**Kick-off: hotel delivery robot**

Hotel groups want night orders, towels and parcels brought to the room without tying up staff. We sell to them through service partners, who install and repair the robots on site. Plan for 3,000 a year.

**What it does:** a self-driving indoor courier with two separate, lockable compartments. Guests use a screen and speech.

- **Payload:** 15 kg, 7.5 kg in each compartment. One takes a parcel 280 wide, 350 deep and 230 mm high; the other the same at 200 mm high.
- **Size:** at most 480 wide, 550 deep and 1,150 mm high, so that it shares a lift and guests see over it. It turns about within a 650 mm circle.
- **Mass:** at most 65 kg empty.
- **Speed:** at least 1.2 m/s, stopping within 1 m from its top speed.
- **Floors:** carpet and tile, ramps of 1 in 20, thresholds of 8 mm, lift gaps of 35 mm. It must notice stairs.
- **Running time:** 8 hours on a charge, from a 24 V system with a mean draw of 60 W.
- **Noise:** at most 55 dB(A) at 1 m; it passes bedrooms at night.
- **Compartment doors:** they open by themselves within 4 s, press a hand with no more than 75 N, and stay locked when power fails.
- **People:** it sees them all round. In normal travel it notices a touch of 40 N or less. A red emergency stop is within reach, and cannot be knocked in passing.
- **Service:** the battery comes out with hand tools while the robot stands.

**Must mate with:** our existing charging dock. It has two sprung contacts on the centreline, plus at 112 mm and minus at 132 mm above the floor, giving 29.4 V and 5 A.

**Environment:** dry interiors, 10 to 35 °C.

Processes and suppliers are open.

The designer's answer:

## What the floor asks of the wheels

I size for 58 kg empty, a roll-up of the pieces, against a specified 53 kg. Laden that is 73 kg, or 716 N.

| Choice | Taken | Rejected |
|---|---|---|
| Drive axle | in the middle, a castor near each corner: turns within 571 mm | at one end, on the castors' line: the far corners sweep about 855 mm |
| Wheel guide | straight vertical slide | swing arm: on an 80 mm arm, 8 N m of drive torque shifts 100 N of wheel load |
| Motor | direct drive inside the wheel | geared motor: gear noise, and it needs room inboard, towards the battery |
| Doors | two that slide past each other | hinged: sweep over 300 mm in front. Both sliding up: the upper reaches 947 + 296 = 1,243 mm |
| Scanners | two, in slots between base and cabinet | one on the roof: misses feet and low furniture |

Six contact points need springs. Each drive wheel has 15 mm of travel both ways on a size 15 profile rail. Its spring gives 7.4 N/mm × (89 − 71) mm = 133 N. With 35 N of wheel and slider, the tyre bears about 170 N whatever the payload. A 1 in 20 ramp's foot asks for 332/4 × 0.05 = 4 mm of droop.

The threshold sets the torque. With the payload centred, a pair of 65 mm castors carries (716 − 340)/2 = 188 N. An 8 mm step needs 188 × 0.87 = 164 N of push, or 6.8 N m a wheel. The motors are rated at 8 N m. Two tyres at a friction of 0.6 grip with 204 N. A 12 mm step would need 231 N, so it is out of reach without a run-up. In a 35 mm gap the pair sinks 5 mm and needs 120 N to leave.

If both drive wheels carried the whole laden robot, each hub shaft would see 358 N × 29 mm at the clamp. Its flattened, hollow 17 mm section has 408 mm³, which gives 25 MPa: little for C45.

## Two doors that pass each other

The upper door slides down outside the lower one; the lower slides up behind the upper. Nothing leaves the outline. Each door hangs by two fins, which pass through slots to steel carriers. Each carrier has two carriages, 120 mm apart, on a miniature rail. An 8 mm cross shaft joins both belts, so the door cannot skew.

A 20-tooth pulley moves the door 40 mm a turn. The 40 N limit needs 40 × 6.37 mm = 0.25 N m; the worm gearmotor gives 0.35. At 107 mm/s the longer travel, 296 mm, takes 2.8 s. The worm holds the door without power, and a spring-thrown 6 mm bolt locks it. A slip clutch of 0.5 N m lets a hand push an unlocked door back at about 80 N.

The price is a lip. The lowered upper door still stands at 651 mm, 51 above its compartment's floor, and leaves 915 − 651 = 264 mm of clear height.

## Seeing, touching and stopping

The closed face leads, because it has room for a bumper, sonars and two depth cameras. The whole rear shell is the bumper. It floats 3 mm on four springs, yields at 4 × 1.2 × 5 = 24 N and trips its optical switches after 1.5 mm, at 31 N for a push at the springs' mid height, 139 mm. The switches sit low, so a push near the top edge only tilts the shell and does not trip them.

The cabinet stands on four 20 mm steel columns, hidden between the scanner slots. The pillars at the flanks leave a blind triangle about 0.3 m deep on each side. Four cliff sensors look down beyond the castors.

Braking is held at 1.4 m/s², so 1.5 m/s takes 0.8 m. I estimate that castors lift at 1.8, or 1.5 in reverse. The door side has no bumper, so the robot goes that way at 0.3 m/s and stops in 32 mm. The stop button sits in a 40 mm well, its head 1 mm below the skin.

## Covers that grow and shrink

At 3,000 a year, moulds give 3 mm covers with hooks, bosses and lugs in one piece; thermoformed sheet would need these bonded on. A side panel runs 355 mm below its locating screw. Moulding scatter of 0.15% and 15 K of warmth move that end by 355 × 0.00255 = 0.9 mm. So one row of screws locates each tall cover, the others lie in slots or wide holes, and the end seams are 1.3 mm.

| Pieces | Material | Process, and what it asks |
|---|---|---|
| Shells, panels, front frame, liners, sill, cap | ABS | injection moulding; draft, even walls, slides at the flanks |
| Doors | PC-ABS | injection moulding; slides pierce the fins |
| Light strips, window | PC | injection moulding |
| Bottom plate, 5 mm | S235 | laser-cut, tapped |
| Deck and floor plates, 4 mm | S355 | laser-cut, tapped |
| Shelves, top plate, bulkhead | DX51D, 1.5 to 2 mm | laser-cut, bent |
| Cabinet posts, wheel sliders | 6063-T6 | extruded; one section carries the seats, then machining |
| Hub drums and covers | A380 | die-cast; bearing seats turned |
| Hub shafts | C45 | turned, ground |
| Cross shafts | stainless 303 | ground |
| Tyres | NBR | moulded on the drum |
| Belt clamps | acetal | injection moulding |

Motor kits, bearings, rails, castors, belts, computers, sensors and battery are bought.

## Power and leads

The pack holds 25.2 V × 20 Ah = 504 Wh. A 30 A fuse and a contactor feed the wheel driver; a 10 A fuse feeds the power board. The emergency stop cuts the wheels' supply at once and the doors' after 0.6 s, in which a moving door backs off. The driver then brakes on what the wheels return, into a resistor.

Wheel leads leave through the hollow shafts and hang in a loop for the springs' travel. No lead moves with a door. The cabinet's three cables part at a drawer connector, which mates as the cabinet is set down. The leads of the cap and both shells have service loops.

## Putting it together and getting at it

1. Battery tray, wheel units and castors go on the bottom plate, then the electrics, springs and deck.
2. The cabinet is built, wired and tried apart, then set on the columns with four M8 screws.
3. Front frame with liners, doors, cap, side panels and rear panel follow.
4. The front shell, the battery with its keeper and the bumper come last.

For a new battery, four screws free the rear shell and two the keeper; the pack then slides out behind.

## Targets against values

| Target | Verdict |
|---|---|
| 480 × 550 × 1,150 mm | met: 420 × 493 (bumper out) × 1,001; with mats and raised stop button 440 × 500 × 1,041 |
| 650 mm turning circle | met: 571 |
| 65 kg | met: 53 specified, 58 by roll-up; to be weighed |
| 15 kg, two parcels | met: 264 and 228 mm high at the tightest place, over 315 wide |
| 1.2 m/s | met: 174 rpm × 0.518 m = 1.5 m/s, to be held to 1.2 for the sake of ramps |
| Stop within 1 m | 0.8 m plus reaction time, or 0.65 m from 1.2 m/s with the gentler braking; to be tested |
| Ramp, threshold, gap | each alone: force suffices with a centred load; to be tested, also on carpet |
| 8 h at 60 W | 504/60 = 8.4 h with a new pack; to be tested |
| 55 dB(A) | to be tested |
| Doors open in 4 s, locked without power | met: 2.8 s; sprung bolts |
| 75 N on a hand | 40 N of drive + 14 N of door weight = 54 N; to be tested |
| Seen all round | missed close beside the flanks; sonars in the sill's sides must cover them, to be tested |
| Stairs noticed | to be tested |
| Touch at 40 N | met only low on the base's leading face, up to about 140 mm: 31 N; missed near its top edge, on the cabinet above and on the flanks. A second pair of switches, level with the bumper's upper springs, must catch its edge, and contact mats that trip below 40 N must cover cabinet and flanks, clear of cameras and sonars; 10 mm thick, they bring the turning circle to 591 mm. To be tested, also at the dock |
| Emergency stop | shielded by its well; reach missed: it sits 157 mm above the floor, on the door side only. It must move to the cap, inside a raised ring; 1,001 + 40 = 1,041 mm still fits |
| Battery access, dock | met: six screws; contacts at 112 and 132 mm |

Weak spots:

- The electronics alone can draw 60 W with everything running, so the 8 hours depend on idle time.
- There is no parking brake. Without drive power the robot creeps on a slope. Each drive wheel needs a spring-applied brake of 2 N m, over the slope's 716 × 0.05 × 0.0825/2 = 1.5 N m, that drops at standstill and that a lever frees when the pack is dead. Its room has to be worked out, and a holding current that keeps the mean draw at 60 W.
- Emergency braking down a 1 in 20 ramp acts like 1.4 + 0.5 = 1.9 m/s², which may lift the trailing castors. Braking must drop to 1.1 m/s², or 0.8 in reverse, so that the ramp makes it 1.6 or 1.3, to be tested laden. Top speed must then drop to 1.2 m/s, which takes 0.65 m, and the door side's 0.3 m/s to 0.2, which takes 25 mm, so that the castors still stop short of a stair.
- The doors sense a hand by motor current alone, without a safety edge. Should that fail, the clutch passes 80 + 14 = 94 N; it must be set to 0.3 N m, for 47 + 14 = 61 N.

The model that follows has none of these seven changes yet. Each protects people, so I hold back its release until all are in.

design.py (build123d, millimetres) builds the pieces and their assembly, and ends with product, the parts list, where each made piece names the folder of its shop programs. Its other words: bodies: what moves as one, the first standing still; joins: how the copies of a body hold; joints: a tree, each at 0 in the pose drawn; stops: copies that meet at the end of a range; couples: gears, screws, belts and cables; rolls: how it runs on the floor; springs: their two ends; cables: drawn only; order: each copy with the way it comes from, and how far; show: about six seconds of the product at work; along: threaded on before the wire is fixed; carries: the load of its use; yearly: how many are made in a year; spec: the ratings, loads, sizes and flows of such a product; drives: what moves each axis; tools: tool points with their payload. Part 1 of 5:

FILE: design.py
"""Hotel delivery robot: two bays behind sliding doors, on a base with two sprung hub wheels and four castors."""

import math
from contextlib import contextmanager
from functools import cache

from build123d import *


SIDES = (1, -1)  # right, left
UP, DOWN, RIGHT, LEFT, BACK, FORE = (0, 0, 1), (0, 0, -1), (1, 0, 0), (-1, 0, 0), (0, 1, 0), (0, -1, 0)
CLEAR = {3: 3.4, 4: 4.5, 5: 5.5, 6: 6.6, 8: 9}  # clearance holes, ISO 273
SINK = 2.24  # countersunk head over its thread, ISO 10642
PILOT = {2.9: 2.3, 3.5: 2.8}  # cored holes for screws that form their thread
LEAD_IN = 0.4  # chamfer on bores that something is pressed into
EDGE_BREAK = 0.5  # chamfer on a cut edge that a hand can meet
BORE_GRIP, SHAFT_PLAY, PRESS = 0.02, 0.01, 0.03  # a wheel's bearings are tight in the hub that turns, N7, and slide on the shaft, g6; the stator is pressed on
DOWEL, DOWEL_GRIP, DOWEL_PLAY = (4, 16), 0.02, 0.05  # ISO 2338, in reamed holes
CLINCH_HOLE, STANDOFF_HOLE = 5.4, 4.2  # for M4 clinch nuts and M3 clinch standoffs

# ---- Skin
WIDTH, DEPTH = 420, 490
CORNER, CROWN = 80, 1100  # radii in plan
WALL, DRAFT, SEAM = 3, 0.6, 0.5
COVE = WALL / 2  # radius of the inside corners between moulded walls
# The tall covers are located at mid height; towards each end they move 0.9 with moulding scatter of 0.15% and 15 K
END_GAP, SLOT_PLAY, FLOAT_HOLE = 1.3, 1.2, 6  # seam at their ends; added to each end of a screw's hole; the frame's other holes
LAP, LAP_T, LAP_PLAY, LAP_FRONT = 3, 1.3, 0.3, -150  # lips behind the open seams, and y where those of sill and cap begin
UPSTAND_H, UPSTAND_T, UPSTAND_BREAK = 4, 1.8, 36  # the sill's lip, and its gap for the cross shaft
SILL_GATE, SILL_GATE_D = (0, 233), 7  # the sill's sprue is drilled out here, behind the rear panel
SPLIT = 52  # y where the base shells meet, behind the pillars
PILLAR = -120  # y where the pillars begin
# Outlines in plan: half width, half depth, corner radius, draft of the sides, y of the widest place
BASE = (WIDTH / 2, DEPTH / 2, CORNER, DRAFT, SPLIT)
CABINET = (WIDTH / 2 - 3, DEPTH / 2, CORNER, 0, 0)
INNER = (188.5, DEPTH / 2 - 10, 70, 0, 0)  # the lower door
SKIRT, FRONT_DECK, REAR_DECK = 30, 222, 198
BASE_EDGE, BASE_RIM = 4, 14
SILL_FRONT, SILL_REAR, SILL_TOP, SILL_LEDGE = 248, 234, 274, 21
DOOR_EDGE, PANEL_END = -160.5, 160  # y of the doors' edges and of the rear seam
JAMB = DOOR_EDGE + 1.5
LOWER_DOOR, UPPER_DOOR_FOOT, DOOR_ROUND = (276, 625), 572, 1.2
CAP_STEP = ((-216, 948), (-195, 926))  # the cap's seam drops round the front corners
CAP_RIM, CAP_LEDGE, CAP_EDGE, SHOULDER = 973, 5, 3, 56
RIDGE, RIDGE_BLEND = (-28, 1002), 120
SCREEN_TILT, REAR_FALL = 7, 5
SCREEN_Y, GLASS, SCREEN_FRAME = -118, (236, 150), (250, 164, 8)
CODE_CAMERA_Y, CODE_CAMERA_Z, CODE_CAMERA_PITCH = -212, 964, 28
MIC_Y, MIC_RING = 80, 32
CAP_EYE, CAP_EYE_D, CAP_EYE_L = (-92, 950), 16, 8  # camera in the cap's rear
STOP_Z, STOP_HOLE, WELL, WELL_DEPTH = 157, 22.3, 54, 40  # hole for a 22 mm button, IEC 60947-5-1
WINDOW, WINDOW_Z = (48, 20), 201
FRONT_CAMERA_Y, FRONT_CAMERA_PITCH, FRONT_CAMERA_EYES = -229, 64, 27
STRIP = ((81, 157), (97, 181))  # inner end of a light strip: foot and head
STRIP_END, STRIP_LEDGE = (-193, -182), 2.5  # y of its outer end: foot and head
STRIP_PLAY, STRIP_GATE_X, GATE_POCKET, GATE_LIP = 0.3, 109, (10, 0.6), 1  # the gate's vestige lies in a pocket of the lower edge, behind a lip
CREASE_TIP, CREASE_DEPTH = (42, 108), 1.3
LAMP_AT, LAMP_Z, LAMP_PITCH = {-1: (132, -209), 1: (141, 206)}, 145, 56  # in front and behind
SCOOP = (44, 184)  # half width and foot of the notch in the base's rear edge
RECESS_W, RECESS_Z, RECESS_CORNER, RECESS_BLEND, RECESS_DEPTH, RECESS_TILT = 244, (322, 904), 30, 4, 3, 1  # in the rear panel
SONAR_Z, SONAR_D, SONAR_PITCH, SONAR_L, SONAR_TURN, SONAR_BOARD = 254, 14, 29, 9, 27, (45, 16)  # three pairs in the sill's rear
SIDE_SCREW_Y, SIDE_SCREW_Z = 22, (60, 208)
GRILLE, GRILLE_PITCH = (-146, 120), 8
NECK_Y, NECK_X, NECK_TOP, NECK_DRAFT = -96, 150, 244, 3  # the mould's halves shut on each other at the neck's draft
DECK_BOSSES = [(s * 110, y) for s in SIDES for y in (-122, 100)]
SILL_BOSSES = [(s * x, y) for s in SIDES for x, y in ((100, -223), (190, 90), (100, 223))]
CAP_BOSSES = [(s * 188, y) for s in SIDES for y in (-15, 115)]
DATUM_Z = 630  # the row of screws that locates side panels and front frame
PANEL_SCREW_X, PANEL_SCREW_Z = 180.5, (340, DATUM_Z, 880)
PANEL_PIN_X, PANEL_PIN_Z = 196, (292, 830, 900)
FRAME_SCREW_X, FRAME_SCREW_Z = 173, (345, 530, DATUM_Z, 885)
RETURN_FOOT = 335  # a side panel's return flange is the guide slot's outer edge; under it the slot is wider
HOOK_Y, HOOK, HOOK_PLAY, PANEL_SLIDE = -131, (7, 14, 1.6), 0.2, 8  # a hook's throat, its finger's length, width and thickness; the panel slides forward on to it
FLANGE_HEAD, WELL_D = (9.4, 0.8), 10.2  # flange of an M4 screw, ISO 7380-2, and the well that it lies in
REAR_SCREW_X, REAR_FLANGE, REAR_BOSS = 100, 224, 224.2

# ---- Bays
BAY_DEPTH, BAY_WIDTH, BAY_CORNER = 409, 322, 15  # the width is the mouth's; draft takes 6 off it
BAYS = {"lower": (320, 235), "upper": (600, 315)}  # floor, height
MOUTH = JAMB + WALL
BAY_BACK = -INNER[1] + WALL + BAY_DEPTH
LINER_DRAFT, LINER_LIP, LINER_SCREW_X = 0.55, 16, 110

# ---- Base frame
CASTOR_D, CASTOR_H, CASTOR_TRAIL, CASTOR_W, CASTOR_HOLES = 65, 81, 22, 56, 38
CASTOR_X, CASTOR_Y, CASTOR_PLATE_T = 133, 166, 4
CASTOR_TURN = {(1, -1): 22, (-1, -1): -68, (1, 1): -90, (-1, 1): -90}
BOTTOM_T, SPACER_H, DECK_T, COLUMN_H, FLOOR_T = 5, 100, 4, 58, 4
BOTTOM = CASTOR_H + BOTTOM_T  # upper faces of the three plates
DECK = BOTTOM + SPACER_H + DECK_T
FLOOR = DECK + COLUMN_H + FLOOR_T
DECK_FRONT, DECK_REAR, DECK_WINDOWS = -190, 215, {(70, -12): (56, 116), (105, 160): (100, 70)}
SPACERS = [(s * x, y) for s in SIDES for x, y in ((172, -108), (172, 108), (85, -178))]
COLUMN_D, COLUMN_THREAD, COLUMNS = 20, 16, [(s * 145, y) for s in SIDES for y in (-75, 30)]
HARNESS_D, NECK_AT, NECK_PITCH, NECK_LIFT = 25, (0, -30), 64, 40  # the harness parts at a drawer connector in the neck
NECK_BODY, NECK_NOSE, NECK_FLANGE = (50, 16), (36, 10), (74, 16, 3)
RISER, SIDE_RISER = (0, 200), (178, 80)  # holes behind and beside the liners
BATTERY, BATTERY_FOOT, TRAY_T = (136, 290, 43), 37, 2
TRAY_SCREWS = [(s * 84, y) for s in SIDES for y in (-115, -65, 65, 115)]
BATTERY_HOLE, PLUG_NOSE, PLUG_BODY, PLUG_PITCH, PLUG_T = (36, -176), (24, 12, 8), (24, 18, 5), 36, 4
KEEPER_W, KEEPER_SCREWS, PAD, PAD_T, PAD_FITTED = 60, [(s * 20, 97) for s in SIDES], (50, 20), 6, 4
SCANNER_Y, SCANNER_D, SCANNER_BODY, SCANNER_HEAD, SCANNER_HOLES = (-135, 160), 70, 27, 14, 40
SEAT_H, SEAT_LEG, SEAT_PITCH = 15, 38, 100
CLIFF_AT, CLIFF_PITCH, CLIFF_EYE, CLIFF_H = [(s * x, y) for x, y in ((90, -220), (82, 212)) for s in SIDES], 22, 9, 12
BRACKET_T, BRACKET_W, BRACKET_TONGUE, BRACKET_FEET = 4, 47, 14, [(-23, s * 17.25) for s in SIDES]
BRACKET_BEND, BRACKET_FOOT_L = 2 * BRACKET_T, 31.5  # S355 is bent to an inner radius of two thicknesses
DECK_NOTCH = (32, 55)  # on each flank of the base; the deck's edge stands back from the side bracket's bends
BULKHEAD_Y, BULKHEAD_T, BULKHEAD_W, BULKHEAD_TOP = 226, 2, 220, 183
BULKHEAD_FEET = [(x, 211) for x in (-103, 0, 103)]
BULKHEAD_NUTS = [(s * x, z) for s in SIDES for x, z in ((REAR_SCREW_X, 106), (62, 172))]
BLOCK, BLOCK_Z, BLOCK_PITCH = (96, 40), 122, 82
CONTACT, CONTACT_PITCH, CONTACT_SCREWS = (60, 10, 3), 20, 40
BLOCK_WALL, CONTACT_SLEEVE, CONTACT_WASHER, LOCK_WASHER = 2.5, (6, 3.2), (9, 3.2, 0.8), (6.2, 3.1, 0.8)  # the sleeve is as long as the wall is thick
FAN_AT, FAN_PITCH, FAN_T, GUARD_T = (-73, 138), 32, 10, 1.5
BUTTONS, BUTTON_HOLE, BUTTON_WINDOW = [(70, 110), (70, 139)], 16, 25
DEPTH_CAMERA_Z, DEPTH_CAMERA_PITCH, DEPTH_CAMERA_EYES, DEPTH_CAMERA_HOLE = 165, 45, (-26, 0, 26), 12
SPEAKER_X, SPEAKER_PITCH, SPEAKER_FEET = 195, 36, [(174, GRILLE[0] + s * 12) for s in SIDES]
DRIVER_AT, DRIVER, DRIVER_HOLES = (0, -85), (150, 97, 31), (142, 60)
COMPUTER_AT, COMPUTER, COMPUTER_HOLES = (0, 150), (110, 72, 36), (122, 50)
CONTACTOR_AT, CONTACTOR_PITCH = (-42, -165), 54
FUSE_AT, FUSE_PITCH = (32, -212), 72
GROUND_AT, GROUND_PITCH = (-40, -210), 48
RESISTOR_AT, RESISTOR, RESISTOR_PITCH = (105, -100), (50, 16, 16), 60  # it lies lengthwise
POWER_BOARD_AT, POWER_BOARD, BOARD_T, BOARD_LIFT, BOARD_INSET = (0, 52), (140, 90), 1.6, 8, 5

# ---- Bumper: the closed face leads, and its shell floats on four springs
BUMPER_TRAVEL, BUMPER_SLEEVE, BUMPER_PLAY, BUMPER_SEAT = 3, (7, 4.2), 0.5, 8  # the seat's height over the boss's end
BUMPER_SPRING_D, BUMPER_WIRE, BUMPER_COILS, BUMPER_FREE = 18, 1.1, 2.5, 16  # 1.2 N/mm each: it yields to 24 N, and trips at 31
BUMPER_FITTED = BUMPER_SEAT + BUMPER_TRAVEL
FORK_AT, FORK, FORK_SLOT, FORK_PITCH = [(s * 128, 221) for s in SIDES], (13, 7, 17), (5, 9), 20  # slotted optical switches
VANE = (1.8, 12)  # it breaks the beam after half the travel

# ---- Wheels and suspension
WHEEL_D, TRACK, TRAVEL = 165, 340, 15  # each wheel slides straight up and down, so that its thrust does not change its load
AXLE_Z = WHEEL_D / 2
SLIDER_X, SLIDER_W, SLIDER_HALF, SLIDER_WALL, SLIDER_NOSE = 120, 42, 24, 8, 6
GUIDE, GUIDE_H, GUIDE_L, GUIDE_PITCH, GUIDE_SINK = (15, 11, 15), 28, 94, 60, 5.3  # profile rail 15: width, waist and height
GUIDE_BLOCK, GUIDE_HOLES = (61.4, 34), 26
GUIDE_Y, GUIDE_Z, GUIDE_SEAT, GUIDE_PLAY = SLIDER_HALF + GUIDE_H, 135, 1.5, 0.05  # rail and carriage lie in milled seats
GUIDE_BLOCK_PLAY = 0.2  # the carriage's width scatters by 0.08 each way; it is pushed against one shoulder of its seat as it is screwed
GUIDE_POST, GUIDE_THREAD, GUIDE_DOWEL_OUT = (40, 25), 13, 4.5
GUIDE_SCREWS, GUIDE_DOWELS = [(s * 11, 68) for s in SIDES], [(s * 15, 57) for s in SIDES]
CLAMP_HOLES, CAP_T, SHAFT_FLAT = (26, 30), 10, 7
DROOP_Y, DROOP_BUFFER, BUMP_BUFFER = -40, (10, 10), (15, 15)
SPRING_FOOT = BOTTOM + DROOP_BUFFER[1] + TRAVEL
# 7.4 N/mm and 133 N: each wheel bears 170 N, and the castors keep 230 N of the empty robot
SPRING_D, SPRING_WIRE, SPRING_COILS, SPRING_FREE, SEAT_POST, SEAT_T = 28, 3.2, 9.5, 89, 20, 4
SPRING_FITTED = DECK - DECK_T - SEAT_T - SPRING_FOOT
DRUM_D, DRUM_BORE, DRUM_FACE, DRUM_RIM, DRUM_WEB = 149, 137, 22.5, -19, 4
COVER_T, COVER_PCD, COVER_SCREWS = 3.5, 143, 8
OUTER_BEARING, OUTER_BEARING_Z, END_FLOAT = (15, 32, 9), 11, 0.2  # 6002; its seat is deeper, so that the cover cannot clamp the bearings
INNER_BEARING, INNER_BEARING_Z = (17, 35, 10), -23.5  # 6003
MAGNET_Z, MAGNETS, STATOR_D, STATOR_TEETH, STATOR_Z = (-15, 13), 30, 123, 27, (-13, 11)
AIR_GAP, MAGNET_T = 0.5, 2.5  # the rest of the magnet ring is its steel back
SHAFT_END, SHAFT_BORE, COLLAR_D, STATOR_SEAT, STATOR_HUB, LEAD_Z = -74, 8, 23, 20, (-3, 9), -8.25

# ---- Cabinet frame and door drives
POST_X, POST_WEB, POST_SEAT, POST_TOP = 165, 4.5, 7.5, 958
POST_FOOT, POST_BACK, POST_STEP = (179, -144.5), -30.5, (-85, -73)
POST_SCREWS = [(172, -150.2), (173.5, -79)]
REAR_POST_Y, REAR_POST_W, REAR_POST_STEM = 154.5, 32, 185
SHELF_T, SHELF_FRONT, SHELF_LIP, SHELF_SCREW_Y, SHELF_DROP = 1.5, -149, 21, (-131.5, -92, 144), 13
SHELF_X, LEDGE_Y, LEDGE_IN = POST_X - 0.25, -79, 6  # shelves and top plate have play between the posts, and lie on dowels until they are screwed
SHELF_HATCH_AT, SHELF_HATCH, KEY_HOLE = (106, 55), (96, 140), 18  # for the upper door's motor, and for a key to the cabinet's four screws
TOP_T, TOP = 2, 924
TOP_SCREW_Y, TOP_SCREW_Z = SHELF_SCREW_Y[::2], 937
LEVEL = (9.5, 52)  # the upper door's guide lies this far outside and behind the lower door's
RAIL_Y, RAIL_H, RAIL_PITCH, CARRIAGE_L, CARRIAGE_HOLES = -121.5, 10, 20, 39.9, (15, 16)  # miniature rail 9
RAIL, CARRIAGE_SPAN, RAIL_SPARE = (9, 7.4, 6.5), 120, 5  # two carriages on each rail, which runs on past them
CARRIAGES_L = CARRIAGE_SPAN + CARRIAGE_L
BELT_Y, BELT_X, BELT_W, BELT_PITCH, PULLEY_TEETH = -98, 177.5, 6, 2, 20  # GT2
BELT_SPAN, MOTOR_SPAN, BELT_LAND, BELT_BACK, BELT_GROOVE = 445, 59, 0.25, 0.38, (0.75, 1.15)
PULLEY_R = PULLEY_TEETH * BELT_PITCH / (2 * math.pi)
# Each door: its level, the height midway between its carriages when shut, travel (up is positive), height of its cross shaft
DOORS = {"lower": (0, 525, 280, 942), "upper": (1, 707, -296, 287)}
CARRIER_T, CARRIER_H, CARRIER_NOSE, CARRIER_HOLE = 3, CARRIAGE_SPAN + 70, -154.5, 3.1
FIN_TIP, FIN, FIN_SCREW_Y = -134.5, (2.3, CARRIAGE_SPAN + 62), -144.5
FIN_SCREWS = [s * h for s in SIDES for h in (30, 80)]
FIN_DOWEL, FIN_DOWELS = (3, 6), [(FIN_TIP - 3, s * CARRIAGE_SPAN / 2) for s in SIDES]  # two notches in each fin set the door's depth and tilt
SLOT_W, SLOT_RIB, CLAMP_BOSS, CLAMP_SCREWS = 5, (1.8, 7), 6, 16
BUFFER, BUFFER_STUD = (10, 14), (4, 6)  # it stands higher than the carrier, whose end it stops
SWITCH, SWITCH_LANE, SWITCH_HOLE, SWITCH_GAP = (8, 23, 8.5), -10.5, 16, 4  # the gap is to the carriage at the end of its travel
# Each door is locked by a solenoid's bolt: the lower through a hole in its left carrier, the upper under its right carrier's tail
LOCK, LOCK_NOSE, LOCK_PITCH, PLUNGER, BOLT_D, BOLT_STROKE, BOLT_PLAY = (16, 36), (10, 14), 1, (8, 16), 6, 6, 0.5
LOCK_HOLE, CARRIER_TAIL = (-138, 42), (-33, 14)  # y, and height over the carrier's middle; y of the tail's end, and its half height
LOCK_BRACKET_W = 34
# Two stays on each post hold a side panel's front edge; stays and lock bracket are screwed to the post's inner face
STAY_Z, STAY_T, STAY_ROOT, STAY_TIP, STAY_FRONT, STAY_GAP = (470, 650), 3, 38, 24, -147, 0.4
FOOT_Y, FOOT_PITCH = -40, 22
TENSIONER_T, TENSIONER_SCREWS, NUT_ROOM = 3, (20, 38), 16
DUCT_Y, DUCT_CLIPS = -140.75, (440, 540, 650, 760, 880)  # the switches' leads run up a groove of the right post
CROSS_SHAFT_D, CROSS_SHAFT_L, CROSS_FLAT, CROSS_PLAY = 8, 396, 3, 0.02  # it slides out sideways for a new belt
DOOR_BEARING = (8, 22, 7)  # F608
DOOR_BEARING_SEAT = DOOR_BEARING[1] - BORE_GRIP / 2  # K7, for the small bearing
MOTOR_X, MOTOR_RISE, MOTOR_BRACKET_T, MOTOR_FEET = 100, 34, 3, [(17, 16), (17, 34)]
MOTOR_HOLES = [(y, z) for y in (-13, 35) for z in (-15, 15)]  # worm gearmotor 58 x 40
SCREEN_HOLES, SCREEN_LEGS, SCREEN_BRACKET_W = [(s * 50, y) for s in SIDES for y in (-4, 30)], (-143, -72), 124
SCREEN_FEET, SCREEN_TAB = [(s * 45, -25) for s in SIDES], 12  # two screws behind the screen, two tabs in front
GASKET_FREE, GASKET_T, MIC_TAPE = 4, 2.7, 1.5  # the screen's foam as cut and as squeezed; the microphones' tape is only bonded
DOOR_BOARD_AT, DOOR_BOARD = (-10, 40), (100, 70)
SCREEN_COMPUTER_AT, SCREEN_COMPUTER, SCREEN_COMPUTER_HOLES = (-85, 140), (100, 70, 22), (112, 50)
ROUTER_AT, ROUTER, ROUTER_HOLES = (90, 140), (80, 56, 22), (92, 40)
LAMP_BOARD, LAMP_HOLES = (84, 38), -14
# Sockets on the boards: x and y on each board
POWER_SOCKETS = {"supply": (-50, -36), "coil": (-25, -36), "stop": (-3, -36), "lamp left": (20, -36), "lamp right": (40, -36), "doors": (-50, 36), "charge": (-20, 36),
                 "computer": (4, 36), "top": (24, 36), "panel": (47, 36), "driver": (60, -22), "pack": (60, -4), "cliffs": (60, 16), "bumper": (32, 27)}
DOOR_SOCKETS = {"supply": (-28, 26), "bus": (-4, 26), "lower motor": (-25, -26), "upper motor": (20, -26), "lower switches": (-40, 0), "upper switches": (24, 26), "locks": (41, 12)}
LAMP_SOCKET = (0, -12)


# ================================================================ Shared geometry

def slope(degrees):
    return math.tan(math.radians(degrees))


def at_x(x):
    """Sketch plane with y and z as its axes; it faces right."""
    return Plane.YZ.offset(x)


def at_y(y):
    """Sketch plane with x and z as its axes; it faces forward."""
    return Plane.XZ.offset(-y)


def at_z(z):
    return Plane.XY.offset(z)


def grid(centre, pitch):
    """The four corners of a hole pattern."""
    return [(centre[0] + a * pitch[0] / 2, centre[1] + b * pitch[1] / 2) for a in SIDES for b in SIDES]


def pair(centre, pitch):
    return [(centre[0] + a * pitch / 2, centre[1]) for a in SIDES]


def ring(radius, count, start=0):
    return [(radius * math.cos(a), radius * math.sin(a)) for a in (math.radians(start + 360 * k / count) for k in range(count))]


def pin(at, way, d, length, draft=0):
    """A round pin or hole from a point along a direction; it grows by its draft."""
    if draft:
        return Solid.make_cone(d / 2, d / 2 + length * slope(draft), length, Plane(at, z_dir=way))
    return Solid.make_cylinder(d / 2, length, Plane(at, z_dir=way))


def slotted_pin(at, way, d, length, play, along=UP, draft=0):
    """A pin or hole that is drawn out by its play each way."""
    if not play:
        return pin(at, way, d, length, draft)
    with BuildPart() as slot:
        with BuildSketch(Plane(at, x_dir=along, z_dir=way)):
            SlotCenterToCenter(2 * play, d)
        extrude(amount=length, taper=-draft)
    return slot.part


def countersink(at, way, size, length):
    """The hole for a countersunk screw that enters at a point."""
    head = SINK * size
    return pin(at, way, head, (head - CLEAR[size]) / 2, -45) + pin(at, way, CLEAR[size], length) + pin(at, -Vector(way), head, 1)


def lead_in(at, way, d):
    """The chamfer at a bore's mouth."""
    return pin(at, way, d + 2 * LEAD_IN, 2 * LEAD_IN, -45)


@cache
def plan(shape, inset=0):
    """An outline in plan: crowned ends, round corners, straight sides."""
    half_w, half_d, corner, draft, widest = shape
    lean = Vector(math.cos(math.radians(draft)), -math.sin(math.radians(draft)))
    with BuildSketch() as outline:
        with BuildLine():
            flanks = []
            for end in SIDES:  # front, then rear
                hub, x = Vector(0, CROWN - half_d), half_w - corner
                for _ in range(5):
                    y = hub.Y - math.sqrt((CROWN - corner) ** 2 - x * x)
                    x = half_w - (end * widest - y) * slope(draft) - corner / lean.X
                centre = Vector(x, hub.Y - math.sqrt((CROWN - corner) ** 2 - x * x))
                out = (centre - hub).normalized()
                blend, middle, flank = (centre + way * (corner - inset) for way in (out, (out + lean).normalized(), lean))
                ThreePointArc((-blend.X, end * blend.Y), (0, end * (inset - half_d)), (blend.X, end * blend.Y))
                for side in SIDES:
                    ThreePointArc(*[(side * p.X, end * p.Y) for p in (blend, middle, flank)])
                flanks.append((flank.X, end * flank.Y))
            waist = [(half_w - inset / lean.X, widest)] if draft else []
            for side in SIDES:
                Polyline(*[(side * x, y) for x, y in (flanks[0], *waist, flanks[1])])
        make_face()
    return outline.sketch.face()


def crown_y(x, inset=0):
    """How far the crowned end lies from the middle, at x."""
    return DEPTH / 2 - CROWN + math.sqrt((CROWN - inset) ** 2 - x * x)


def upright(outline, z0, z1, draft=0):
    """An outline in plan, raised from z0 to z1."""
    with BuildPart() as body:
        with BuildSketch(at_z(z0)):
            add(outline)
        extrude(amount=z1 - z0, taper=draft)
    return body.part


def polygon(points):
    """A face from corners (u, v) or (u, v, radius)."""
    turn = sum(a[0] * b[1] - b[0] * a[1] for a, b in zip(points, [*points[1:], points[0]]))
    with BuildSketch() as face:
        Polygon(*[p[:2] for p in (points if turn > 0 else points[::-1])], align=None)
        for p in points:
            if len(p) == 3 and p[2]:
                fillet(face.vertices().sort_by_distance((*p[:2], 0))[0], p[2])
    return face.sketch


def across(points, x0=-WIDTH, x1=WIDTH):
    """A side view (y, z), drawn out along x."""
    with BuildPart() as body:
        with BuildSketch(at_x(x0)):
            add(polygon(points))
        extrude(amount=x1 - x0)
    return body.part


def lengthwise(points, y0, y1, draft=0):
    """A front view (x, z), drawn out from y0 to y1; it shrinks by its draft."""
    with BuildPart() as body:
        with BuildSketch(Plane((0, y0, 0), x_dir=RIGHT, z_dir=FORE if y1 < y0 else BACK)):
            add(polygon([(p[0], p[1] if y1 < y0 else -p[1], *p[2:]) for p in points]))
        extrude(amount=abs(y1 - y0), taper=draft)
    return body.part


def rectangle(centre, size, radius=0):
    return [(centre[0] + a * size[0] / 2, centre[1] + b * size[1] / 2, radius) for a, b in ((-1, -1), (1, -1), (1, 1), (-1, 1))]


def stadium(centre, size):
    return rectangle(centre, size, min(size) / 2 - 0.5)


def slab(x, y, z):
    """A box from three spans."""
    return Solid.make_box(abs(x[1] - x[0]), abs(y[1] - y[0]), abs(z[1] - z[0]), Plane((min(x), min(y), min(z))))


def turned(profile):
    """A profile (radius, z), revolved about z."""
    with BuildPart() as body:
        with BuildSketch(Plane.XZ):
            add(polygon(profile))
        revolve(axis=Axis.Z)
    return body.part


def folded(points, t, radius=None):
    """The section of a bent strip: points run along its middle, and each bend has an inner radius of one thickness, unless another is given."""
    line, r = [Vector(*p) for p in points], radius or t
    ways = [(b - a).normalized() for a, b in zip(line, line[1:])]
    rims = {1: [], -1: []}
    for p, before, after in zip(line, [ways[0], *ways], [*ways, ways[-1]]):
        mitre, turn = (before + after) / (1 + before.dot(after)), before.cross(after).Z
        for side in SIDES:
            rims[side].append((p.X - side * mitre.Y * t / 2, p.Y + side * mitre.X * t / 2, 0 if abs(turn) < 1e-6 else r if side * turn > 0 else r + t))
    return rims[1] + rims[-1][::-1]


def flange(root, out, rise, width, height, t, radius=None):
    """A flange whose bend begins at root (on the plate's middle plane), and turns square towards rise."""
    reach = (radius or t) + t / 2
    with BuildPart() as bent:
        with BuildSketch(Plane(root, x_dir=out, z_dir=Vector(out).cross(Vector(rise)))):
            add(polygon(folded([(-t, 0), (reach, 0), (reach, height)], t, radius)))
        extrude(amount=width / 2, both=True)
    return bent.part


def drill(points, d, plane=Plane.XY, reach=1500):
    """Through holes square to a plane."""
    return [pin(plane.from_local_coords((*p, -reach)), plane.z_dir, d, 2 * reach) for p in points]


def edges_within(shape, x=(-DEPTH, DEPTH), y=(-DEPTH, DEPTH), z=(0, RIDGE[1])):
    """The edges that lie wholly between three spans."""
    boxes = [(edge, edge.bounding_box()) for edge in shape.edges()]
    return [edge for edge, box in boxes if all(min(span) - 0.01 < low and high < max(span) + 0.01 for span, low, high in zip((x, y, z), box.min, box.max))]


def level(door):
    """How far a door's guide lies outside and behind the lower door's."""
    return DOORS[door][0] * LEVEL[0], DOORS[door][0] * LEVEL[1]


def fin_x(door):
    """The middle of a fin's slot."""
    return carrier_x(door) + CARRIER_T + FIN[0] / 2 + 0.2


def carrier_x(door):
    """The carrier's inner face, on the carriage."""
    return POST_X + POST_SEAT + RAIL_H + level(door)[0]


def guide_slot(door):
    """Foot and head of the slot that a fin runs in."""
    _, z, travel, _ = DOORS[door]
    return [z + travel / 2 - s * (abs(travel) + FIN[1] + 10) / 2 for s in SIDES]


def roof_z(y):
    """Height of the cap's raised top."""
    return RIDGE[1] - abs(y - RIDGE[0]) * slope(SCREEN_TILT if y < RIDGE[0] else REAR_FALL)


# ================================================================ Skin: injection-moulded covers
# Each cover is its outer body less its room; bosses and ribs are left standing in the room.

def base_side_x(y, inset=0):
    return WIDTH / 2 - abs(y - SPLIT) * slope(DRAFT) - inset


def base_body(end, inset=0):
    """One half of the base: end is -1 in front and 1 behind. Top and lower edge lean by the draft."""
    tip, mouth = end * (DEPTH / 2 + 5), SPLIT + end * (SEAM / 2 - 10 * bool(inset))
    lean = abs(tip - mouth) * slope(DRAFT)
    top = (FRONT_DECK + (mouth - PILLAR) * slope(DRAFT) if end < 0 else REAR_DECK + abs(mouth - SPLIT) * slope(DRAFT)) - inset
    foot = -SKIRT if inset else SKIRT
    with BuildPart() as body:
        add(upright(plan(BASE, inset), -2 * SKIRT, SILL_TOP))
        add(across([(tip, foot + lean), (mouth, foot), (mouth, top), (tip, top - lean)]), mode=Mode.INTERSECT)
        fillet([e for e in body.faces().sort_by(Axis.Z)[-1].edges() if abs(e.center().Y - mouth) > 1], COVE if inset else BASE_EDGE)
    return body.part


def base_layer(outer, inner):
    """A layer of the base's wall, between two insets."""
    return upright(plan(BASE, outer), BOTTOM, FRONT_DECK) - upright(plan(BASE, inner), BOTTOM - 1, FRONT_DECK + 1)


def at_end(shape, end):
    """A feature of the front, in front (-1) or mirrored behind (1)."""
    return shape if end < 0 else shape.mirror(Plane.XZ)


def strip_outline(side, grow=0):
    """What a light strip takes out of the shell: a band with a slanted, rounded inner end and a slanted outer end."""
    (x0, z0), (x1, z1) = STRIP
    lean, far = (x1 - x0) / (z1 - z0), WIDTH / 2 + 20
    band = [(x0 - grow * (1.2 + lean), z0 - grow, 1.5), (far, z0 - grow), (far, z1 + grow), (x1 - grow * (1.2 - lean), z1 + grow, 12 + grow)]
    rake = (STRIP_END[1] - STRIP_END[0]) / (z1 - z0)
    with BuildPart() as body:
        add(lengthwise([(side * p[0], *p[1:]) for p in band], -DEPTH / 2, STRIP_END[1] + 12, DRAFT))
        add(across([(-DEPTH, z0 - 10), (STRIP_END[0] - 10 * rake + grow, z0 - 10), (STRIP_END[1] + 10 * rake + grow, z1 + 10), (-DEPTH, z1 + 10)]), mode=Mode.INTERSECT)
    return body.part


def crease(side):
    """The shallow facet that runs down and inward from a light strip, and leaves the middle standing as a V."""
    (x0, z0), (tip_x, tip_z) = STRIP[0], CREASE_TIP
    head, tip, tail = (Vector(side * x, depth - crown_y(x), z) for x, z, depth in ((x0, z0, CREASE_DEPTH), (tip_x, tip_z, 0), (x0 + 45, z0, -0.6)))
    with BuildPart() as facet:
        add(lengthwise([(side * (x0 + 0.8), z0 + 1), (side * (x0 + 55), z0 + 1), (side * (x0 + 55), tip_z - 12), (side * (2 * tip_x - x0) * 0.24 + side * tip_x * 0.76, tip_z - 12)], -DEPTH / 2 - 1, -DEPTH / 2 + 12, 25))
        normal = (tip - head).cross(tail - head)
        split(bisect_by=Plane(head, z_dir=normal if normal.Y < 0 else -normal), keep=Keep.TOP)
    return facet.part


def grille_holes():
    spots = [(0, 0), *ring(GRILLE_PITCH, 6), *ring(2 * GRILLE_PITCH, 12)]
    return [pin((base_side_x(GRILLE[0] + y, WALL + 0.5), GRILLE[0] + y, GRILLE[1] + z), RIGHT, 2.5, 10, 1) for y, z in spots]


def side_screw_holes(side):
    return [countersink((side * base_side_x(SIDE_SCREW_Y), SIDE_SCREW_Y, z), (-side, 0, 0), 4, WALL + 0.5) for z in SIDE_SCREW_Z]


def lamp_bosses(end):
    x, y = LAMP_AT[end]
    return [(u, y, z) for s in SIDES for u, z in pair((s * x, LAMP_Z), LAMP_PITCH)]


def strip_ledges(end):
    """What the light strips are bonded on."""
    return [base_layer(1, WALL + 1.4) & at_end(strip_outline(side, STRIP_LEDGE), end) for side in SIDES]


def strip_cuts(end):
    """Creases, seats and windows of two light strips."""
    return [cut for side in SIDES for cut in (at_end(crease(side), end), base_layer(-1, WALL) & at_end(strip_outline(side), end), at_end(strip_outline(side, -STRIP_LEDGE), end))]


WELL_FLOOR = -DEPTH / 2 + WELL_DEPTH
FRONT_CAMERA_BOSSES = [(x, FRONT_CAMERA_Y, z) for x, z in pair((0, WINDOW_Z), FRONT_CAMERA_PITCH)]


def stop_well(grow=0):
    """The stop button's well; grown, it is the back of the well's wall."""
    with BuildPart() as well:
        add(pin((0, WELL_FLOOR + grow, STOP_Z), FORE, WELL - 8 + 2 * grow, WELL_DEPTH + 1 + grow, 4))
        fillet(well.edges().group_by(Axis.Y)[-1], COVE + grow)
    return well.part


@cache
def front_shell_room():
    with BuildPart() as room:
        add(upright(plan(BASE, WALL), REAR_DECK, SILL_TOP + 30) & slab((-WIDTH, WIDTH), (PILLAR + WALL, SPLIT + 10), (0, 400)))
        fillet(room.edges().filter_by(Axis.Z).group_by(Axis.Y)[0], COVE)
        add(base_body(-1, WALL))
        add(upright(plan(BASE, BASE_RIM), REAR_DECK, SILL_TOP + 30) & slab((-WIDTH, WIDTH), (-DEPTH, SPLIT + 10), (0, 400)))
        add(stop_well(WALL), mode=Mode.SUBTRACT)
        fillet(edges_within(room, (-WELL, WELL), (-DEPTH, 2 * WALL - DEPTH / 2)), COVE)
        add(strip_ledges(-1), mode=Mode.SUBTRACT)
        add([pin(at, FORE, 6, 40, DRAFT) for at in lamp_bosses(-1) + FRONT_CAMERA_BOSSES], mode=Mode.SUBTRACT)
        add([pin(at, FORE, PILOT[2.9], 11, -DRAFT) for at in lamp_bosses(-1) + FRONT_CAMERA_BOSSES])
    return room.part


def seam_lap(side, grow=0):
    """The front shell's lip, which reaches in behind the bumper's edge; grown, it is the rebate there."""
    inner, mouth = base_side_x(SPLIT, WALL), SPLIT - SEAM / 2
    section = rectangle((side * (inner + LAP_T / 2), (SKIRT + REAR_DECK - WALL) / 2), (LAP_T + 2 * grow, REAR_DECK - SKIRT - 3 * WALL + 6 * grow))
    return lengthwise(section, mouth, mouth + BUMPER_TRAVEL + LAP + 2 * grow, DRAFT)


@cache
def make_front_shell():
    with BuildPart() as shell:
        add(base_body(-1))
        add(upright(plan(BASE), REAR_DECK, SILL_FRONT - SEAM) & slab((-WIDTH, WIDTH), (PILLAR, SPLIT - SEAM / 2), (0, 400)))  # the pillars
        add(front_shell_room(), mode=Mode.SUBTRACT)
        add(stop_well(), mode=Mode.SUBTRACT)
        add(pin((0, -DEPTH / 2 + 2.5, STOP_Z), FORE, WELL - 4, 3, 45), mode=Mode.SUBTRACT)
        add(pin((0, WELL_FLOOR, STOP_Z), BACK, STOP_HOLE, WALL), mode=Mode.SUBTRACT)
        add(lengthwise(stadium((0, WINDOW_Z), WINDOW), -DEPTH / 2, -DEPTH / 2 + 5, DRAFT), mode=Mode.SUBTRACT)
        for cut in strip_cuts(-1):
            add(cut, mode=Mode.SUBTRACT)
        add(side_screw_holes(1) + side_screw_holes(-1) + grille_holes(), mode=Mode.SUBTRACT)
        add([seam_lap(side) for side in SIDES])
    return shell.part


def screw_well(at, way, length, d=9, hole=CLEAR[4], play=0):
    """The hollow of a sunk boss: at is the boss's end, and way leads out to the skin."""
    return slotted_pin(Vector(at) + Vector(way) * WALL, way, d, length, play, draft=1) + slotted_pin(at, way, hole, WALL, play)


def sunk_boss(at, way, length, d=9, play=0):
    return slotted_pin(at, way, d + 4.6, length, play, draft=1)


def depth_camera_holes(z):
    """Three holes in the rear skin; they flare, to clear the camera's field of view."""
    return [pin((x, DEPTH / 2 - 2 * WALL, z), BACK, DEPTH_CAMERA_HOLE - 2, 2 * WALL, 15) for x in DEPTH_CAMERA_EYES]


def scoop(inset=0):
    """The bevelled notch in the base's rear edge."""
    grow = inset * math.sqrt(2)
    half, foot = SCOOP[0] + grow * slope(22.5), SCOOP[1] - grow
    return lengthwise([(-half, foot), (half, foot), (half + 50, foot + 50), (-half - 50, foot + 50)], DEPTH / 2 + 1, DEPTH / 2 - BASE_RIM - inset, 45)


@cache
def rear_shell_room():
    with BuildPart() as room:
        add(base_body(1, WALL))
        add(scoop(WALL), mode=Mode.SUBTRACT)
        fillet(room.edges(Select.NEW), COVE)
        add(upright(plan(BASE, BASE_RIM), DECK - 10, SILL_TOP) & slab((-WIDTH, WIDTH), (SPLIT - 10, DEPTH), (0, 400)))
        add(strip_ledges(1), mode=Mode.SUBTRACT)
        add([sunk_boss((x, BULKHEAD_Y + BULKHEAD_T, z), BACK, 25, WELL_D) for x, z in BULKHEAD_NUTS], mode=Mode.SUBTRACT)
        fillet(room.edges(Select.NEW), COVE)  # these bosses take a knock when the bumper is pushed home
        add([pin(at, BACK, 6, 40, DRAFT) for at in lamp_bosses(1)], mode=Mode.SUBTRACT)
        for size in ((BUMPER_SPRING_D + 1, 1.8), (1.8, BUMPER_SPRING_D + 1)):  # a cross of ribs round each boss seats its spring
            add([lengthwise(rectangle(at, size), DEPTH / 2 - 1, BULKHEAD_Y + BULKHEAD_T + BUMPER_SEAT, DRAFT) for at in BULKHEAD_NUTS], mode=Mode.SUBTRACT)
        add([lengthwise(rectangle((x, BOTTOM + FORK[2] - FORK_SLOT[1] + 2 + VANE[1] / 2), VANE), crown_y(x, 1), y - BUMPER_TRAVEL / 2, DRAFT) for x, y in FORK_AT], mode=Mode.SUBTRACT)
        add([pin(at, BACK, PILOT[2.9], 20 if abs(at[0]) < LAMP_AT[1][0] else 11, -DRAFT) for at in lamp_bosses(1)])
        add([seam_lap(side, LAP_PLAY) for side in SIDES])
    return room.part


@cache
def make_rear_shell():  # the bumper, drawn as it lies when it is pushed home
    openings = [rectangle((0, BLOCK_Z), (BLOCK[0] + 3, BLOCK[1] + 3), 7)]
    openings += [stadium((FAN_AT[0], FAN_AT[1] + 7 * k), (34, 4)) for k in range(-2, 3)]
    with BuildPart() as shell:
        add(base_body(1))
        for cut in (rear_shell_room(), scoop(), *strip_cuts(1)):
            add(cut, mode=Mode.SUBTRACT)
        add([screw_well((x, BULKHEAD_Y + BULKHEAD_T, z), BACK, 25, WELL_D, BUMPER_SLEEVE[0] + BUMPER_PLAY) for x, z in BULKHEAD_NUTS], mode=Mode.SUBTRACT)
        add(depth_camera_holes(DEPTH_CAMERA_Z), mode=Mode.SUBTRACT)
        add([lengthwise(o, DEPTH / 2 + 1, DEPTH / 2 - 9, 1) for o in openings], mode=Mode.SUBTRACT)
        add([pin((x, DEPTH / 2 - 9, z), BACK, BUTTON_WINDOW, 10) for x, z in BUTTONS], mode=Mode.SUBTRACT)
    return shell.part


def neck_outline(inset):
    far, rear = WIDTH / 2 + 20, SPLIT - 2 - inset
    cheek = PILLAR - (far - WIDTH / 2 + BASE_RIM) * (NECK_Y - PILLAR) / (WIDTH / 2 - BASE_RIM - NECK_X)
    return polygon([(-far, cheek + 1.15 * inset), (-NECK_X - inset / 4, NECK_Y + inset), (NECK_X + inset / 4, NECK_Y + inset), (far, cheek + 1.15 * inset), (far, rear), (-far, rear)])


def deck_body(inset):
    """Front deck, neck and lower rear deck, as seen from above; the neck's outline lies at the height of the front deck."""
    foot = DECK - 10
    with BuildPart() as body:
        add(across([(-DEPTH, DECK - 30), (DEPTH, DECK - 30), (DEPTH, REAR_DECK - 1 - inset), (0, REAR_DECK - 1 - inset), (0, FRONT_DECK - 0.5 - inset), (-DEPTH, FRONT_DECK - 0.5 - inset)]))
        add(upright(neck_outline(inset - (FRONT_DECK - foot) * slope(NECK_DRAFT)), foot, NECK_TOP - inset, NECK_DRAFT))
        add(slab((-WIDTH / 2, WIDTH / 2), (-DEPTH, DEPTH), (0, FLOOR)), mode=Mode.INTERSECT)
        for z, inside in ((REAR_DECK - 1, not inset), (FRONT_DECK - 0.5, not inset), (NECK_TOP, inset)):
            fillet([e for e in edges_within(body, y=(-DEPTH / 2, DEPTH / 2), z=(z - inset,)) if e.bounding_box().size.X > 1], COVE if inside else COVE + WALL)
    return body.part


@cache
def deck_cover_room():
    with BuildPart() as room:
        add(deck_body(WALL))
        add([sunk_boss((x, y, DECK), UP, 40) for x, y in DECK_BOSSES], mode=Mode.SUBTRACT)
    return room.part


@cache
def make_deck_cover():
    with BuildPart() as cover:
        add(deck_body(0))
        add(upright(plan(BASE, BASE_RIM + 0.3), DECK - 1, NECK_TOP + 1, DRAFT), mode=Mode.INTERSECT)
        add(deck_cover_room(), mode=Mode.SUBTRACT)
        add([screw_well((x, y, DECK), UP, 40) for x, y in DECK_BOSSES], mode=Mode.SUBTRACT)
        add(drill([(0, y) for y in SCANNER_Y], SCANNER_D + 2) + drill(COLUMNS, COLUMN_D + 1), mode=Mode.SUBTRACT)
        add(upright(polygon(rectangle(NECK_AT, (NECK_BODY[0] + 4, NECK_BODY[1] + 4), 3)), DECK, FLOOR), mode=Mode.SUBTRACT)
    return cover.part


@cache
def sill_room():
    with BuildPart() as room:
        add(upright(plan(CABINET, WALL), SILL_REAR - 5, SILL_TOP - WALL, DRAFT))
        fillet(room.edges().group_by(Axis.Z)[-1], COVE)
        add([pin((x, y, FLOOR), UP, 7, 25, DRAFT) for x, y in SILL_BOSSES], mode=Mode.SUBTRACT)
        add([pin((x, y, FLOOR), UP, PILOT[3.5], 18, -DRAFT) for x, y in SILL_BOSSES])
    return room.part


def sill_foot():
    """All that lies under the sill's stepped lower edge."""
    return across([(-DEPTH, SILL_FRONT), (SPLIT + SEAM, SILL_FRONT), (SPLIT + 2 * SEAM, SILL_REAR), (DEPTH, SILL_REAR), (DEPTH, 150), (-DEPTH, 150)])


def sonar_place(k):
    """On the sill's rear corners (k is 1 or -1) or in its middle (0); z points out of the skin, and is 0 on the transducers' faces."""
    x, radius = k * (CABINET[0] - CORNER), CORNER if k else CROWN
    reach = math.sqrt(radius ** 2 - ((SONAR_PITCH + SONAR_D) / 2) ** 2) - 0.3
    return Location((x, crown_y(x, radius), SONAR_Z), (0, 0, -k * SONAR_TURN)) * Location((0, reach, 0), (-90, 0, 0))


SONARS, SONAR_HOLE = (-1, 0, 1), SONAR_D + 0.2
SONAR_MOUTHS = [((sonar_place(k) * Pos(x, y, 4)).position, -Plane(sonar_place(k)).z_dir) for k in SONARS for x, y in pair((0, 0), SONAR_PITCH)]


@cache
def sill_moulding():
    with BuildPart() as sill:
        add(upright(plan(CABINET), SILL_REAR - 5, SILL_TOP, DRAFT))
        fillet(sill.edges().group_by(Axis.Z)[-1], 1.5)
        add(sill_foot(), mode=Mode.SUBTRACT)
        add(sill_room(), mode=Mode.SUBTRACT)
        add(upright(plan(CABINET, SILL_LEDGE), SILL_TOP - WALL - 1, SILL_TOP + 1), mode=Mode.SUBTRACT)
        with BuildSketch(at_z(SILL_TOP)):  # the lip behind the panels' feet
            add(plan(CABINET, WALL + SEAM))
            add(plan(CABINET, WALL + SEAM + UPSTAND_T), mode=Mode.SUBTRACT)
            add(polygon(rectangle((0, LAP_FRONT + PANEL_SLIDE + DEPTH / 2), (WIDTH, DEPTH))), mode=Mode.INTERSECT)
            add(polygon(rectangle((0, BELT_Y + LEVEL[1]), (WIDTH, UPSTAND_BREAK))), mode=Mode.SUBTRACT)
        extrude(amount=UPSTAND_H, taper=2)
    return sill.part


@cache
def make_sill():
    with BuildPart() as sill:
        add(sill_moulding())
        add([pin(at, way, SONAR_HOLE, SONAR_L) for at, way in SONAR_MOUTHS] + drill([SILL_GATE], SILL_GATE_D), mode=Mode.SUBTRACT)
    return sill.part


def fin(door, side, root):
    """The blade by which a door reaches through its slot to the carrier."""
    x = carrier_x(door) + CARRIER_T + (FIN_TIP - CARRIER_NOSE) * slope(DRAFT) + FIN[0] / 2
    grow = 2 * (FIN_TIP - root) * slope(DRAFT)
    return lengthwise(rectangle((side * x, DOORS[door][1]), (FIN[0] + grow, FIN[1] + grow)), root, FIN_TIP, DRAFT)


def fin_holes(door, side):
    """Holes for the screws, and notches that run on to the carrier's dowels."""
    x, z, r = carrier_x(door) + CARRIER_T, DOORS[door][1], FIN_DOWEL[0] / 2 + 0.1
    notches = [across([(y - r + 0.1, z + h - r, r - 0.1), (y + 0.5, z + h - r), (FIN_TIP, z + h - r - 0.6), (FIN_TIP, z + h + r + 0.6), (y + 0.5, z + h + r), (y - r + 0.1, z + h + r, r - 0.1)],
                      *sorted((side * x, side * (x + 4)))) for y, h in FIN_DOWELS]
    return notches + [pin((side * x, FIN_SCREW_Y, z + h), (side, 0, 0), CLEAR[3], 10) for h in FIN_SCREWS]


def panel_ribs(shape, end, heights, uprights=(-90, 0, 90)):
    """A lattice of low ribs behind a curved panel."""
    span = (end * 200, end * DEPTH)
    with BuildPart() as ribs:
        add([slab((-128, 128), span, (z - 0.8, z + 0.8)) for z in heights])
        add([slab((x - 0.8, x + 0.8), span, (heights[0], heights[-1])) for x in uprights])
        add(upright(plan(shape, WALL + 2.8), 0, 1000), mode=Mode.SUBTRACT)
    return ribs.part


def panel_room(shape, end, heights):
    """The hollow side of a curved panel, with its ribs."""
    return upright(plan(shape, WALL), 200, 1000) - panel_ribs(shape, end, heights)

def door_rims(body):
    """The upper and lower edges of a door's skin."""
    return [e for e in body.edges() if e.bounding_box().size.Y > 1]


@cache
def make_upper_door():
    (y0, z0), (y1, z1) = CAP_STEP
    lean, nose = slope(DRAFT), -DEPTH / 2 - 1
    foot, head, shoulder = UPPER_DOOR_FOOT, z0 - 1, z1 - 1
    with BuildPart() as door:
        add(upright(plan(CABINET), foot - 5, head + 5))
        add(across([(nose, foot), (DOOR_EDGE, foot + (DOOR_EDGE - nose) * lean), (DOOR_EDGE, shoulder - (DOOR_EDGE - y1) * lean), (y1 - 0.5, shoulder), (y0 - 0.5, head - (y0 - nose) * lean), (nose, head)]), mode=Mode.INTERSECT)
        fillet(door_rims(door), DOOR_ROUND)
        add(panel_room(CABINET, -1, (foot + 4, foot + 126, foot + 248, head - 4)).cut(*[fin("upper", s, -205) for s in SIDES]), mode=Mode.SUBTRACT)
        add([fin("upper", s, DOOR_EDGE) for s in SIDES])
        add([hole for s in SIDES for hole in fin_holes("upper", s)], mode=Mode.SUBTRACT)
    return door.part


@cache
def make_lower_door():
    (foot, head), nose = LOWER_DOOR, -INNER[1] - 1
    lean = (DOOR_EDGE - nose) * slope(DRAFT)
    with BuildPart() as door:
        add(upright(plan(INNER), foot - 5, head + 5))
        add(across([(nose, foot), (DOOR_EDGE, foot + lean), (DOOR_EDGE, head - lean), (nose, head)]), mode=Mode.INTERSECT)
        fillet(door_rims(door), DOOR_ROUND)
        add(panel_room(INNER, -1, (foot + 4, foot + 118, foot + 232, head - 4)), mode=Mode.SUBTRACT)
        add([fin("lower", s, DOOR_EDGE) for s in SIDES])
        add([hole for s in SIDES for hole in fin_holes("lower", s)], mode=Mode.SUBTRACT)
    return door.part


def liner_screws(bay):
    floor, height = BAYS[bay]
    return grid((0, floor + height / 2), (2 * LINER_SCREW_X, height + 22))


PANEL_FOOT, PANEL_HEAD = SILL_TOP + END_GAP, CAP_STEP[1][1] - END_GAP
NOSES = [(PANEL_FOOT + 1, BAYS["lower"][0] - 1), (sum(BAYS["lower"]) + 1, BAYS["upper"][0] - 1), (sum(BAYS["upper"]) + 1, CAP_STEP[0][1] - 4)]


def nose(span, inset):
    """The part of a bay's floor or roof that reaches forward to the lower door's curve."""
    root, tip = MOUTH + 1 if inset else JAMB, -DEPTH / 2
    z0, z1, lean = span[0] + inset, span[1] - inset, (root - tip) * slope(1)
    with BuildPart() as body:
        add(upright(plan(INNER, 8 + inset), z0 - 5, z1 + 5))
        add(across([(root, z0), (root, z1), (tip, z1 - lean), (tip, z0 + lean)]), mode=Mode.INTERSECT)
        fillet([e for e in body.edges().filter_by(Axis.Z, reverse=True) if e.center().Y < root - 0.1], COVE + WALL - inset)
    return body.part


@cache
def front_frame_room():
    spots = [p for bay in BAYS for p in liner_screws(bay)]
    with BuildPart() as room:
        add([nose(span, WALL) for span in NOSES])
        add([pin((x, MOUTH, z), FORE, 5.8, 70, 0.5) for x, z in spots], mode=Mode.SUBTRACT)
        for bay, (floor, height) in BAYS.items():  # a rib ties each boss to the nose
            add([lengthwise(rectangle((x, z + math.copysign(5, floor + height / 2 - z)), (2.6, 8)), MOUTH - 70, MOUTH, 0.5) for x, z in liner_screws(bay)], mode=Mode.SUBTRACT)
        add([pin((x, MOUTH, z), FORE, PILOT[2.9], 13, -DRAFT) for x, z in spots])
    return room.part


@cache
def make_front_frame():
    half, foot, head = CABINET[0] - 3.7, PANEL_FOOT, NOSES[-1][1] + 1
    (low, high), (notch_foot, notch_head), notch_x = guide_slot("lower"), guide_slot("upper"), fin_x("upper") - SLOT_W / 2
    with BuildPart() as frame:
        add([slab((-WIDTH, WIDTH), (JAMB, MOUTH), (FLOOR, CAP_RIM))] + [nose(span, 0) for span in NOSES])
        fillet(edges_within(frame, (-half, half), (JAMB,)), COVE)
        with BuildSketch(at_y(MOUTH)):
            add(polygon(rectangle((0, (foot + head) / 2), (2 * half, head - foot))))
            for floor, height in BAYS.values():
                add(polygon(rectangle((0, floor + height / 2), (BAY_WIDTH, height), BAY_CORNER)), mode=Mode.SUBTRACT)
            with Locations([(s * fin_x("lower"), (low + high) / 2) for s in SIDES]):  # the inner guide slots
                SlotOverall(high - low, SLOT_W, rotation=90, mode=Mode.SUBTRACT)
            for s in SIDES:  # the outer ones are open to the side panels
                add(polygon([(s * notch_x, notch_foot, 2), (s * WIDTH, notch_foot), (s * WIDTH, notch_head), (s * notch_x, notch_head, 2)]), mode=Mode.SUBTRACT)
        extrude(amount=DEPTH / 2, mode=Mode.INTERSECT)
        add(front_frame_room(), mode=Mode.SUBTRACT)
        x = fin_x("lower") + SLOT_W / 2 + 1.2  # a rib behind the strip between the slots
        add([lengthwise(rectangle((s * x, (PANEL_PIN_Z[0] + PANEL_PIN_Z[1]) / 2), (SLOT_RIB[0], PANEL_PIN_Z[1] - PANEL_PIN_Z[0] - 28)), MOUTH, MOUTH + SLOT_RIB[1], DRAFT) for s in SIDES])
        add([pin((s * PANEL_PIN_X, MOUTH + 5, z), FORE, 3.8, 5, 1) for s in SIDES for z in PANEL_PIN_Z])
        add([slotted_pin((s * FRAME_SCREW_X, JAMB, DATUM_Z), BACK, CLEAR[4], WALL, SEAM, RIGHT) for s in SIDES], mode=Mode.SUBTRACT)
        add([pin((s * FRAME_SCREW_X, JAMB, z), BACK, FLOAT_HOLE, WALL) for s in SIDES for z in FRAME_SCREW_Z if z != DATUM_Z], mode=Mode.SUBTRACT)
    return frame.part


def liner_room(bay):
    floor, height = BAYS[bay]
    room = lengthwise(rectangle((0, floor + height / 2), (BAY_WIDTH, height), BAY_CORNER), MOUTH, BAY_BACK, LINER_DRAFT)
    return room.fillet(8, room.edges().group_by(Axis.Y)[-1])


def liner(bay):
    floor, height = BAYS[bay]
    middle = (0, floor + height / 2)
    with BuildPart() as tub:
        add(lengthwise(rectangle(middle, (BAY_WIDTH + 2 * WALL, height + 2 * WALL), BAY_CORNER + WALL), MOUTH, BAY_BACK + WALL, LINER_DRAFT))
        fillet(tub.edges().group_by(Axis.Y)[-1], 8 + WALL)
        add(lengthwise(rectangle(middle, (2 * LINER_SCREW_X + 30, height + 2 * LINER_LIP + 2), 6), MOUTH, MOUTH + WALL))  # lips above and below the mouth
        fillet([e for e in edges_within(tub, y=(MOUTH + WALL,), z=(floor - WALL, floor + height + WALL)) if e.length > LINER_SCREW_X], COVE)
        add(liner_room(bay), mode=Mode.SUBTRACT)
        add([pin((x, MOUTH, z), BACK, CLEAR[3], WALL) for x, z in liner_screws(bay)], mode=Mode.SUBTRACT)
    return tub.part


@cache
def make_lower_liner():
    return liner("lower")


@cache
def make_upper_liner():
    return liner("upper")


def side_panel_holes(side):
    """Slots for the frame's pins in front; behind, a round hole for the middle screw and slots for the others."""
    return ([slotted_pin((side * PANEL_PIN_X, MOUTH + 3.5, z), FORE, 4.2, 40, SLOT_PLAY) for z in PANEL_PIN_Z],
            [slotted_pin((side * PANEL_SCREW_X, PANEL_END - 3.5, z), BACK, CLEAR[4], 40, SLOT_PLAY * (z != DATUM_Z)) for z in PANEL_SCREW_Z])


STAY_X = CABINET[0] - WALL - STAY_GAP - STAY_T  # the inner face of a stay's arm


def hook_throat():
    """The room between a hook's finger and the wall, in plan; its mouth has a lead-in."""
    finger, wall, tip = STAY_X - HOOK_PLAY, CABINET[0] - WALL, HOOK_Y - HOOK[0]
    return [(wall, HOOK_Y), (finger, HOOK_Y, 0.5), (finger, tip + 2), (finger - 0.7, tip), (finger - 0.7, tip - 1), (wall, tip - 1)]


def head_rebate():
    """Room for the cap's lip in the heads of side and rear panels."""
    return upright(plan(CABINET, WALL - LAP_T - LAP_PLAY), PANEL_HEAD - LAP, PANEL_HEAD + 1)


def side_panel(side):
    foot, head, inner, slot_head = PANEL_FOOT, PANEL_HEAD, CABINET[0] - WALL, guide_slot("upper")[1] - END_GAP

    def web(centre, size, reach):
        """A rib or lug that stands in from the wall, with draft."""
        with BuildPart() as rib:
            with BuildSketch(at_x(inner + 1)):
                add(polygon(rectangle(centre, size)))
            extrude(amount=reach - inner - 1, taper=DRAFT)
        return rib.part

    with BuildPart() as panel:
        add(upright(plan(CABINET), foot, head) & slab((inner - 10, WIDTH), (JAMB, PANEL_END), (0, 1000)))
        add([upright(plan(CABINET, WALL), foot - 1, head + 1), head_rebate()], mode=Mode.SUBTRACT)
        add(web((JAMB + WALL / 2, (RETURN_FOOT + slot_head) / 2), (WALL, slot_head - RETURN_FOOT), fin_x("upper") + SLOT_W / 2))  # the return flange
        for z in STAY_Z:  # hooks that reach through the stays
            add(web((HOOK_Y + (WALL - HOOK[0]) / 2, z), (HOOK[0] + WALL, HOOK[1]), STAY_X - HOOK_PLAY - HOOK[2]))
            add(upright(polygon(hook_throat()), z - HOOK[1], z + HOOK[1]), mode=Mode.SUBTRACT)
        for z in PANEL_PIN_Z:
            add(web((MOUTH + 1.6, z), (2.6, 22), PANEL_PIN_X - 5.5))
        for z in PANEL_SCREW_Z:
            add(web((PANEL_END - 1.8, z), (3, 40), PANEL_SCREW_X - 5.3))
        for y in (35, 85, 135):
            add(web((y, (foot + head) / 2), (1.8, head - foot - 10), inner - 5))
        for z in (foot + 5, foot + 95, foot + 285, foot + 465, head - 5):
            add(web((15, z), (260, 1.8), inner - 4))
        add([hole for group in side_panel_holes(1) for hole in group], mode=Mode.SUBTRACT)
        if side < 0:
            mirror(about=Plane.YZ, mode=Mode.REPLACE)
    return panel.part


@cache
def make_right_panel():
    return side_panel(1)


@cache
def make_left_panel():
    return side_panel(-1)


def shelf_place(bay):
    """A shelf lies along its liner's floor, which rises by the draft."""
    return Location((0, MOUTH, BAYS[bay][0] - WALL), (LINER_DRAFT, 0, 0)) * Location((0, -MOUTH, 0))


def rear_screws():
    heights = [(shelf_place(bay) * Pos(0, REAR_FLANGE, -SHELF_DROP)).position.Z for bay in BAYS] + [TOP - SHELF_DROP]
    return [(s * REAR_SCREW_X, z) for s in SIDES for z in heights]


def rear_play(z):
    """The upper shelf's screws locate the rear panel; the others lie in slots."""
    return SLOT_PLAY * (z != rear_screws()[1][1])


def rear_panel_wells():
    return [screw_well((x, REAR_BOSS, z), BACK, 25, WELL_D, play=rear_play(z)) for x, z in rear_screws()] + depth_camera_holes(TOP - SHELF_DROP)
